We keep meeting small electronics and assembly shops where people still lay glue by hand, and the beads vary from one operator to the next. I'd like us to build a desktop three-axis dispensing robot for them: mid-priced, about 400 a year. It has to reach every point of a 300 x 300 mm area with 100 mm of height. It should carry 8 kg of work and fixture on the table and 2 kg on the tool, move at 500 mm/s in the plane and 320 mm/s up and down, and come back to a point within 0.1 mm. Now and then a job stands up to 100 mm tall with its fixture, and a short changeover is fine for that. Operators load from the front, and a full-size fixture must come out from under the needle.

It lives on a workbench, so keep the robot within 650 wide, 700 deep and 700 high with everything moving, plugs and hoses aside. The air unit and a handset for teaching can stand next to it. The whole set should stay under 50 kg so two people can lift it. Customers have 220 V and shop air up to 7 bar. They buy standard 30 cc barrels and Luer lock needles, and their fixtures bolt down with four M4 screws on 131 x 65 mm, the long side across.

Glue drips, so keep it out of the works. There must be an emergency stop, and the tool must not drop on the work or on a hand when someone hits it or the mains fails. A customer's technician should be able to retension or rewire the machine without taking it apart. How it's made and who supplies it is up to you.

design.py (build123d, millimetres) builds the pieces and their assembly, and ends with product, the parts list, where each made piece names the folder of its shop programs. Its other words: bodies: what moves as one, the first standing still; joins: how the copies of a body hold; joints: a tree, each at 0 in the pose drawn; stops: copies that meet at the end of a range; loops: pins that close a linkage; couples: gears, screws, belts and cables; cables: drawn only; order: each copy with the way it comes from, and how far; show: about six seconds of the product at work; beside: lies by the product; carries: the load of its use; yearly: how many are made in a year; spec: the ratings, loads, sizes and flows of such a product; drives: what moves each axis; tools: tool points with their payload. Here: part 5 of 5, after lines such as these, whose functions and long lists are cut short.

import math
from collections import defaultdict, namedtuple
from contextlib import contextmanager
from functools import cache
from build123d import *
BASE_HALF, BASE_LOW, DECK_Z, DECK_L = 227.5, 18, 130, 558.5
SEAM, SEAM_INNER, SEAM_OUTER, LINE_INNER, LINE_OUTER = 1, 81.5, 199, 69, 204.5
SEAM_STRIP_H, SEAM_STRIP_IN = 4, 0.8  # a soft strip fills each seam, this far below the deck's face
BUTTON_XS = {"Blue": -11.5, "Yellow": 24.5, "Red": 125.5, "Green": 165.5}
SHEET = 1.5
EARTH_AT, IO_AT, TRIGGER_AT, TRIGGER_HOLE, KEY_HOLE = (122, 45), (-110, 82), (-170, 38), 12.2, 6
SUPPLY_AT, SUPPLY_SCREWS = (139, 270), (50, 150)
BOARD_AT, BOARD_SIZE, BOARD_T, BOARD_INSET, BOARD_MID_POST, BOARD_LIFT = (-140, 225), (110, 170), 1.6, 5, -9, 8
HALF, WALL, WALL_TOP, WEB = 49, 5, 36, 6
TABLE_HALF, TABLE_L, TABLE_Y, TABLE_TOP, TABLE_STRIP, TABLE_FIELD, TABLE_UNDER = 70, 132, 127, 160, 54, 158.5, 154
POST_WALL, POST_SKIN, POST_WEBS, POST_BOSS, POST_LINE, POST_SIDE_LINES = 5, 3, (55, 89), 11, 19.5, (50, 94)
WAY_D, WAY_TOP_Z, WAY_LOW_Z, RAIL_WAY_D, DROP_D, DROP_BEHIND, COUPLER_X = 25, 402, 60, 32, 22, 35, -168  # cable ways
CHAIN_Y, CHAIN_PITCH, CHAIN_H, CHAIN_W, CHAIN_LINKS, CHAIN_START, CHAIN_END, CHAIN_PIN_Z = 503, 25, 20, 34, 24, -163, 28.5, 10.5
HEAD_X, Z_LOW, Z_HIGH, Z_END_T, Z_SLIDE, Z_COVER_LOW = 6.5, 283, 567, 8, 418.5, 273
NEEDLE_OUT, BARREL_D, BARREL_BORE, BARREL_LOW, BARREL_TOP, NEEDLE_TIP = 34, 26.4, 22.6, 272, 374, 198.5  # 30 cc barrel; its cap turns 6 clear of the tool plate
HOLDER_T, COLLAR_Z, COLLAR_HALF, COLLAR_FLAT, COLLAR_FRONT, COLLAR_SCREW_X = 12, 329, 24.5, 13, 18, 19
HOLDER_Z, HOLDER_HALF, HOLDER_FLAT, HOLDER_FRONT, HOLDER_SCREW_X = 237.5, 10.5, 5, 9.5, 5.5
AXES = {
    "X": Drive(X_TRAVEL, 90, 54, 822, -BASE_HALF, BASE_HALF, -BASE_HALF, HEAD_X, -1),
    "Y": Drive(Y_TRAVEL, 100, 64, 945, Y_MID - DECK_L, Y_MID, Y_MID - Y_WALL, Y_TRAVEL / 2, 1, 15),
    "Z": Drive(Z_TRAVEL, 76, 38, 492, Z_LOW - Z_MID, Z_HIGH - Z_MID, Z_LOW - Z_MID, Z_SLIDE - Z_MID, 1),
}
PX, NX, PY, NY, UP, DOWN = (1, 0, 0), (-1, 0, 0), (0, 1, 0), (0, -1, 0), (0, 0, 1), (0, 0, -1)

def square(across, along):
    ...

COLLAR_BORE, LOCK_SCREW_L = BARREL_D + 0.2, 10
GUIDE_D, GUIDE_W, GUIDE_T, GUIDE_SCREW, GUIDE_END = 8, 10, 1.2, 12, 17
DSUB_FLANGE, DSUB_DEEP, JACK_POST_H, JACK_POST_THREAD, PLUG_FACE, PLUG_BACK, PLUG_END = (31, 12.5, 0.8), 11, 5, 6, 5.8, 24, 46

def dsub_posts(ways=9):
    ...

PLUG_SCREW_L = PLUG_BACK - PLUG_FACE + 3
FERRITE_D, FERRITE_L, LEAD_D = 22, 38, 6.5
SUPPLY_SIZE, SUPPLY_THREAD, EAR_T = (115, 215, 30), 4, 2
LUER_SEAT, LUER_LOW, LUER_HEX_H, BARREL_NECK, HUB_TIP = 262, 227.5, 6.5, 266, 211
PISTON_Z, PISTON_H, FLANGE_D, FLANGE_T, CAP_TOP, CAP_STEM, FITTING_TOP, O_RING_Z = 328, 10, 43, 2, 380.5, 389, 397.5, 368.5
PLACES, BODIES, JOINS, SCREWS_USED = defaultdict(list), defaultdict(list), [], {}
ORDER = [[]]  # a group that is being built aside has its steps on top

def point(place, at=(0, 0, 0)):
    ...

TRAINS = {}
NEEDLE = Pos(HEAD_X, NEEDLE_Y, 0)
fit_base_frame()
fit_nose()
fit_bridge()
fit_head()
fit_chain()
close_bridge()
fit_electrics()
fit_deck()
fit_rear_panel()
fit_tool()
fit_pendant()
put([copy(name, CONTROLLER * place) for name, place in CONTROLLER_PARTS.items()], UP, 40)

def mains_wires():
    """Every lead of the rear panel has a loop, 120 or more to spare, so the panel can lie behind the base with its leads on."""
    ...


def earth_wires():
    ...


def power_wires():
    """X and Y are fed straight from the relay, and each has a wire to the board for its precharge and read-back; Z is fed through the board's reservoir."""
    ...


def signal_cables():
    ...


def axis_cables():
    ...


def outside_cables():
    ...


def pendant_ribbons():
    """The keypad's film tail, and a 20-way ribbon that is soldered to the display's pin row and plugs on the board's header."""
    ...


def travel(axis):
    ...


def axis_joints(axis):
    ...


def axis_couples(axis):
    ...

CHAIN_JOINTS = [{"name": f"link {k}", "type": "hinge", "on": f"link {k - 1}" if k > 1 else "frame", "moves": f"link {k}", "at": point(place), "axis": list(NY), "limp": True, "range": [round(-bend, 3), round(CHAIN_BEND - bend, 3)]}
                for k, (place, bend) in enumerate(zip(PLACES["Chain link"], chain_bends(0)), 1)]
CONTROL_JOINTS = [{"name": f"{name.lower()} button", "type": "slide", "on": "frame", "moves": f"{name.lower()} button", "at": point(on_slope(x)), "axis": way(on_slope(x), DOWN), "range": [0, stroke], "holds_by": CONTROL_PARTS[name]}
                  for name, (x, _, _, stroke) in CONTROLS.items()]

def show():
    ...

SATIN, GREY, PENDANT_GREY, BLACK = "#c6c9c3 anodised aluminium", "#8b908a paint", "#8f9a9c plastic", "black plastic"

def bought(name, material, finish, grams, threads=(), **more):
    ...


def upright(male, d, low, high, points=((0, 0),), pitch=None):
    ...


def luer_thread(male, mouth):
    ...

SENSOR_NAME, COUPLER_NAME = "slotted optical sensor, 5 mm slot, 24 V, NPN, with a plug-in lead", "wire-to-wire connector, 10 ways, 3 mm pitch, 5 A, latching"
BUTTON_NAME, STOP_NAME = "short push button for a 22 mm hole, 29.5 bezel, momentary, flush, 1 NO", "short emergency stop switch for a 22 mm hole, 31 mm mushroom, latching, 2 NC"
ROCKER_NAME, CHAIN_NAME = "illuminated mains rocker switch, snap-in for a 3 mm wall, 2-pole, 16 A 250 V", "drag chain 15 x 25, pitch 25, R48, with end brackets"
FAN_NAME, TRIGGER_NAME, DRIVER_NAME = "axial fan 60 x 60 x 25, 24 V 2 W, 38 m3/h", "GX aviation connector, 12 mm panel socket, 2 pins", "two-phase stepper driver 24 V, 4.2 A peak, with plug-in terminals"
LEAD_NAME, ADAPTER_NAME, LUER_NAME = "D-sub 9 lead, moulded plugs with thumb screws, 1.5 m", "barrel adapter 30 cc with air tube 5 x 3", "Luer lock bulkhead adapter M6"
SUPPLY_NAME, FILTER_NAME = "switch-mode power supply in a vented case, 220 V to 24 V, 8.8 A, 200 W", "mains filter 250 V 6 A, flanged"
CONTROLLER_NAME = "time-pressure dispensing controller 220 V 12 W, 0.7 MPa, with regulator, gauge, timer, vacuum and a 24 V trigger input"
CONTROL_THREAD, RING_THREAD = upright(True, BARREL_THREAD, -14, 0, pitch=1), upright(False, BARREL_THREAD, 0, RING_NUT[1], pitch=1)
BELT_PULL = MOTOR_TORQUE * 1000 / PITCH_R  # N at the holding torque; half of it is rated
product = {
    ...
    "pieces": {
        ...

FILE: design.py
        "Harness socket": bought(COUPLER_NAME, "pa66", BLACK, 2),
        "Harness plug": bought(COUPLER_NAME, "pa66", BLACK, 3),
        "Harness clip": bought("self-adhesive nylon spring clip, for 16 mm", "pa66", "white plastic", 1, flexible=True),
        "Tube guide": bought(f"nylon P-clip {GUIDE_D} mm, {GUIDE_W} wide, M4", "pa6", BLACK, 0.8),
        **{f"Grommet {hole}x{wall}": bought(f"rubber grommet strip, U section for a {wall} mm wall, cut to line a {hole} hole", "rubber", "black rubber", round(0.006 * hole * (wall + 6), 1))
           for hole, wall in ((WAY_D, POST_WALL), (DROP_D, WALL), (WAY_D, Z_END_T))},
        "Button body": bought(BUTTON_NAME, "pa66", "#d2d4d0 plastic", 12, CONTROL_THREAD),
        **{f"{colour} button cap": bought(BUTTON_NAME, "pc", f"{shade} plastic", 2.5) for colour, shade in zip(BUTTON_XS, ("#1c2ea0", "#d9b512", "#b81c22", "#174d35"))},
        "Button nut": bought(BUTTON_NAME, "pa66", BLACK, 2, RING_THREAD),
        "Stop body": bought(STOP_NAME, "pa66", "grey plastic", 20, CONTROL_THREAD),
        "Stop head": bought(STOP_NAME, "pc", "#d01c2c plastic", 8),
        "Stop nut": bought(STOP_NAME, "pa66", BLACK, 2, RING_THREAD),
        "Rocker body": bought(ROCKER_NAME, "pa66", BLACK, 11),
        "Rocker": bought(ROCKER_NAME, "pc", "#8e1612 plastic", 3),
        "D-sub socket": bought("D-sub 9 panel socket, solder cups", "steel", "zinc steel", 7),
        "IO socket": bought("D-sub 15 panel socket, solder cups", "steel", "zinc steel", 9),
        "Jack post": bought("D-sub jack post M3", "brass", "nickel", 1, upright(True, 3, -JACK_POST_THREAD, 0) + upright(False, 3, 1, JACK_POST_H)),
        "Pendant socket": bought("D-sub 9 right-angle board socket, housed, with fixing holes and jack posts", "steel", BLACK, 9, upright(False, 3, DSUB_FLANGE[2] + 1, PLUG_FACE, dsub_posts())),
        "D-sub plug": bought(LEAD_NAME, "pvc", BLACK, 20),
        "Plug screw": bought(LEAD_NAME, "steel", BLACK, 2, upright(True, 3, -PLUG_SCREW_L, 5 - PLUG_SCREW_L)),
        "Ferrite": bought(f"moulded ferrite sleeve {FERRITE_D} x {FERRITE_L}", "ferrite", BLACK, 40),
        "Mains inlet": bought("IEC appliance inlet C14, 10 A, with fuse T3.15 A, screwed, 4.8 mm tabs", "pa66", BLACK, 20),
        "Trigger socket": bought(TRIGGER_NAME, "zinc", "chrome", 7, upright(True, 12, -SHEET, 8, pitch=1)),
        "Trigger nut": bought(TRIGGER_NAME, "zinc", "chrome", 0.8, upright(False, 12, 0, 2, pitch=1)),
        "Trigger plug": bought("GX aviation connector, 12 mm cable plug, 2 pins", "zinc", "chrome", 12, upright(False, 12, 3.5, 8, pitch=1)),
        "Earth stud": {"bought": "ISO7380 M4x16", "finish": "zinc steel"},
        "Earth lock washer": bought("serrated lock washer M4, DIN 6798 A", "spring steel", "zinc steel", 0.1),
        "Earth lug": bought("crimped ring lug M4, 1.5 mm2", "copper", "tin", 1),
        "Fan frame": bought(FAN_NAME, "pbt", BLACK, 40),
        "Fan rotor": bought(FAN_NAME, "pbt", BLACK, 20),
        "Power supply": bought(SUPPLY_NAME, "aluminium", "aluminium", 640, upright(False, 4, 0, SUPPLY_THREAD, square(*SUPPLY_SCREWS))),
        "Supply terminals": bought(SUPPLY_NAME, "pbt", BLACK, 20),
        "Driver": bought(DRIVER_NAME, "aluminium", "black paint", 270),
        "Driver plug": bought(DRIVER_NAME, "pa66", "green plastic", 9),
        "Mains filter": bought(FILTER_NAME, "steel", "tin", 104),
        "Filter terminals": bought(FILTER_NAME, "pbt", BLACK, 3),
        "Relay": bought("power relay, 3 poles, 30 A, coil 24 V, flanged", "pc", "grey plastic", 110),
        "Standoff": bought("hexagon standoff M3 x 8, female-female, 5.5 across flats, brass", "brass", "brass", 1.3, upright(False, 3, 0, BOARD_LIFT)),
        "Foot": bought("rubber foot 30 x 15 with a moulded-in steel washer, screw hole M5, 21 kg", "rubber", "black rubber", 11),
        "Capacitor": bought("electrolytic capacitor 6800 uF 35 V, 25 x 30, snap-in", "aluminium", BLACK, 22),
        "Cover plug": bought(f"soft polyethylene plug, flush, for a {KEY_HOLE} mm hole", "hdpe", "grey plastic", 0.1),
        "Seam strip": bought(f"self-adhesive silicone sponge strip 1.5 x {SEAM_STRIP_H}, {DECK_L} long, squeezed to {SEAM}", "rubber", "black rubber", 1.7, flexible=True),
        "Keypad": bought("self-adhesive membrane keypad, 42 keys, with tail", "pet", "#52748c plastic", 14),
        "Display": bought("graphic LCD module 12864, 128 x 64 dots, 93 x 70, 5 V, 20 pins", "glass", "#7d8a86 plastic", 75),
        "Barrel": bought("dispensing barrel 30 cc, Luer lock", "pp", "clear", 16, luer_thread(False, LUER_SEAT)),
        "Piston": bought("wiper piston 30 cc", "hdpe", "white plastic", 1.2),
        "Adhesive": bought("white epoxy resin adhesive, 23 cc", "resin", "white plastic", 25, prop=True),
        "Lock screw": bought(f"socket cap screw M4 x {LOCK_SCREW_L} with a nylon tip", "steel", "zinc steel", 1.9, upright(True, 4, -LOCK_SCREW_L, 0)),
        "Barrel cap": bought(ADAPTER_NAME, "acetal", "#0f8a62 plastic", 14),
        "Tube fitting": bought(ADAPTER_NAME, "pp", "white plastic", 0.5),
        "Luer adapter": bought(LUER_NAME, "brass", "brass", 10, upright(True, 6, LUER_LOW + 1, HOLDER_Z + HOLDER_T) + luer_thread(True, LUER_SEAT)),
        "Luer nut": bought(LUER_NAME, "brass", "chrome", 5, upright(False, 6, LUER_LOW + 1, HOLDER_Z) + luer_thread(False, LUER_LOW)),
        "Needle": bought("dispensing needle 18 G x 1/2 inch, Luer lock", "stainless steel", "chrome", 2, luer_thread(True, LUER_LOW)),
        "Controller case": bought(CONTROLLER_NAME, "steel", "#1b1c1a paint", 1600),
        **{name: bought(CONTROLLER_NAME, material, finish, grams) for name, material, finish, grams in (
            ("Controller power rocker", "pc", "#b8262c plastic", 1), ("Controller mode rocker", "pc", "#2a9d8f plastic", 1), ("Timer knob", "abs", BLACK, 3), ("Regulator knob", "abs", BLACK, 12),
            ("Gauge bezel", "steel", "chrome", 20), ("Gauge dial", "aluminium", "white paint", 35), ("Gauge pointer", "aluminium", "black paint", 0.2), ("Air outlet", "brass", "chrome", 14), ("Vacuum adjuster", "brass", "brass", 13))},
    },
    "bodies": dict(BODIES),
    "joins": JOINS,
    "joints": [*(joint for axis in AXES for joint in axis_joints(axis)), *CONTROL_JOINTS, *CHAIN_JOINTS],
    "stops": [{"joint": axis, "at": at, "between": [f"{axis} saddle-1", bumper]} for axis in AXES for at, bumper in zip(travel(axis), TRAINS[axis].bumpers)],
    "couples": [couple for axis in AXES for couple in axis_couples(axis)],
    "loops": [{"between": [f"link {CHAIN_LINKS}", "head"], "at": point(PLACES["Moving chain end"][0]), "axis": list(PY)}],
    "drives": [{"joint": axis, "by": TRAINS[axis].motor, "rated": int(BELT_PULL / 2), "peak": int(BELT_PULL), "speed": 320 if axis == "Z" else 500, "brake": axis == "Z"} for axis in AXES],
    "tools": [{"on": "Needle-1", "at": point(NEEDLE, (0, 0, NEEDLE_TIP)), "payload_kg": 2}, {"on": "Table-1", "at": [0, TABLE_Y, TABLE_TOP], "payload_kg": 8}],
    "carries": [{"on": ["Table-1"], "newtons": 80}],
    # Mains, 220 V, 2.2 A at most: fused inlet, filter, two-pole rocker, supply. The two mains cords and the shop's air hose plug in at the backs
    # Earth: from the inlet to the rear panel's stud, on to the bottom plate's, and from there a wire each to the supply, the frame and the nose.
    # Each deck panel is earthed from the rear panel by its two screws, on serrated washers.
    # 24 V, 8.8 A, from the supply: through one relay pole to each driver (3 A a phase, 2 A drawn), and straight to the motion board (1.2 A).
    # The board charges the drivers through 15 ohm before the relay closes, and reads all three poles back, so a welded one is found before the next start.
    # 5 V, 1 A, and 3.3 V, 0.3 A, from the motion board: its logic, the drivers' step inputs, and the pendant through the D-sub lead.
    # X, Y and Z motors: each from its own driver by a four-core lead; X's comes down the left post, Z's through the chain, the coupler in the beam and that post.
    # Z brake (0.38 A), relay coil (0.1 A) and the air controller's trigger: switched 24 V outputs of the motion board, each with its own lead; the fan (0.1 A) always runs.
    # Three home sensors and four buttons: inputs of the motion board. The steppers have no encoders. I/O port: two inputs and two outputs, each through its own optocoupler.
    # Leads with unlike pins have unlike plugs on the motion board, by series or number of ways; the relay's coil and its X and Y read-back wires share one.
    # Stop button: one contact breaks the 24 V of relay coil, brake, trigger and a self-holding relay, which only the blue button sets again; the other breaks the step inputs' 5 V.
    # Z brake: two comparators switch it off, with the trigger and the I/O outputs, once that 24 V or the Z pole's is under 22 V (stop, switch-off, mains loss).
    # It closes in 20 ms, while 3 x 6800 uF behind a diode keep the Z driver (2 A in motion) over its 18 V for 37 ms.
    "cables": [*mains_wires(), *earth_wires(), *power_wires(), *signal_cables(), *axis_cables(), *outside_cables(), *pendant_ribbons()],
    "order": ORDER[0],
    "show": show(),
    "beside": ["Controller case-1"],
    "spec": {
        "grams": 42100,
        "size": [None, None, 600],
        "volts": 220,
        "watts": 200,
        "flows": [{"of": "air", "bar": 7, "in": point(NEEDLE, (0, 0, FITTING_TOP - 1)), "out": point(NEEDLE, (0, 0, PISTON_Z + PISTON_H + 2)), "bore": 2.5},
                  {"of": "adhesive", "bar": 7, "in": point(NEEDLE, (0, 0, LUER_SEAT + 2)), "out": point(NEEDLE, (0, 0, NEEDLE_TIP + 1)), "bore": 0.8}],
        "loads": [{"on": "Table-1", "newtons": 80, "way": list(DOWN)}, {"on": "Tool plate-1", "newtons": 20, "way": list(DOWN)}],
    },
}
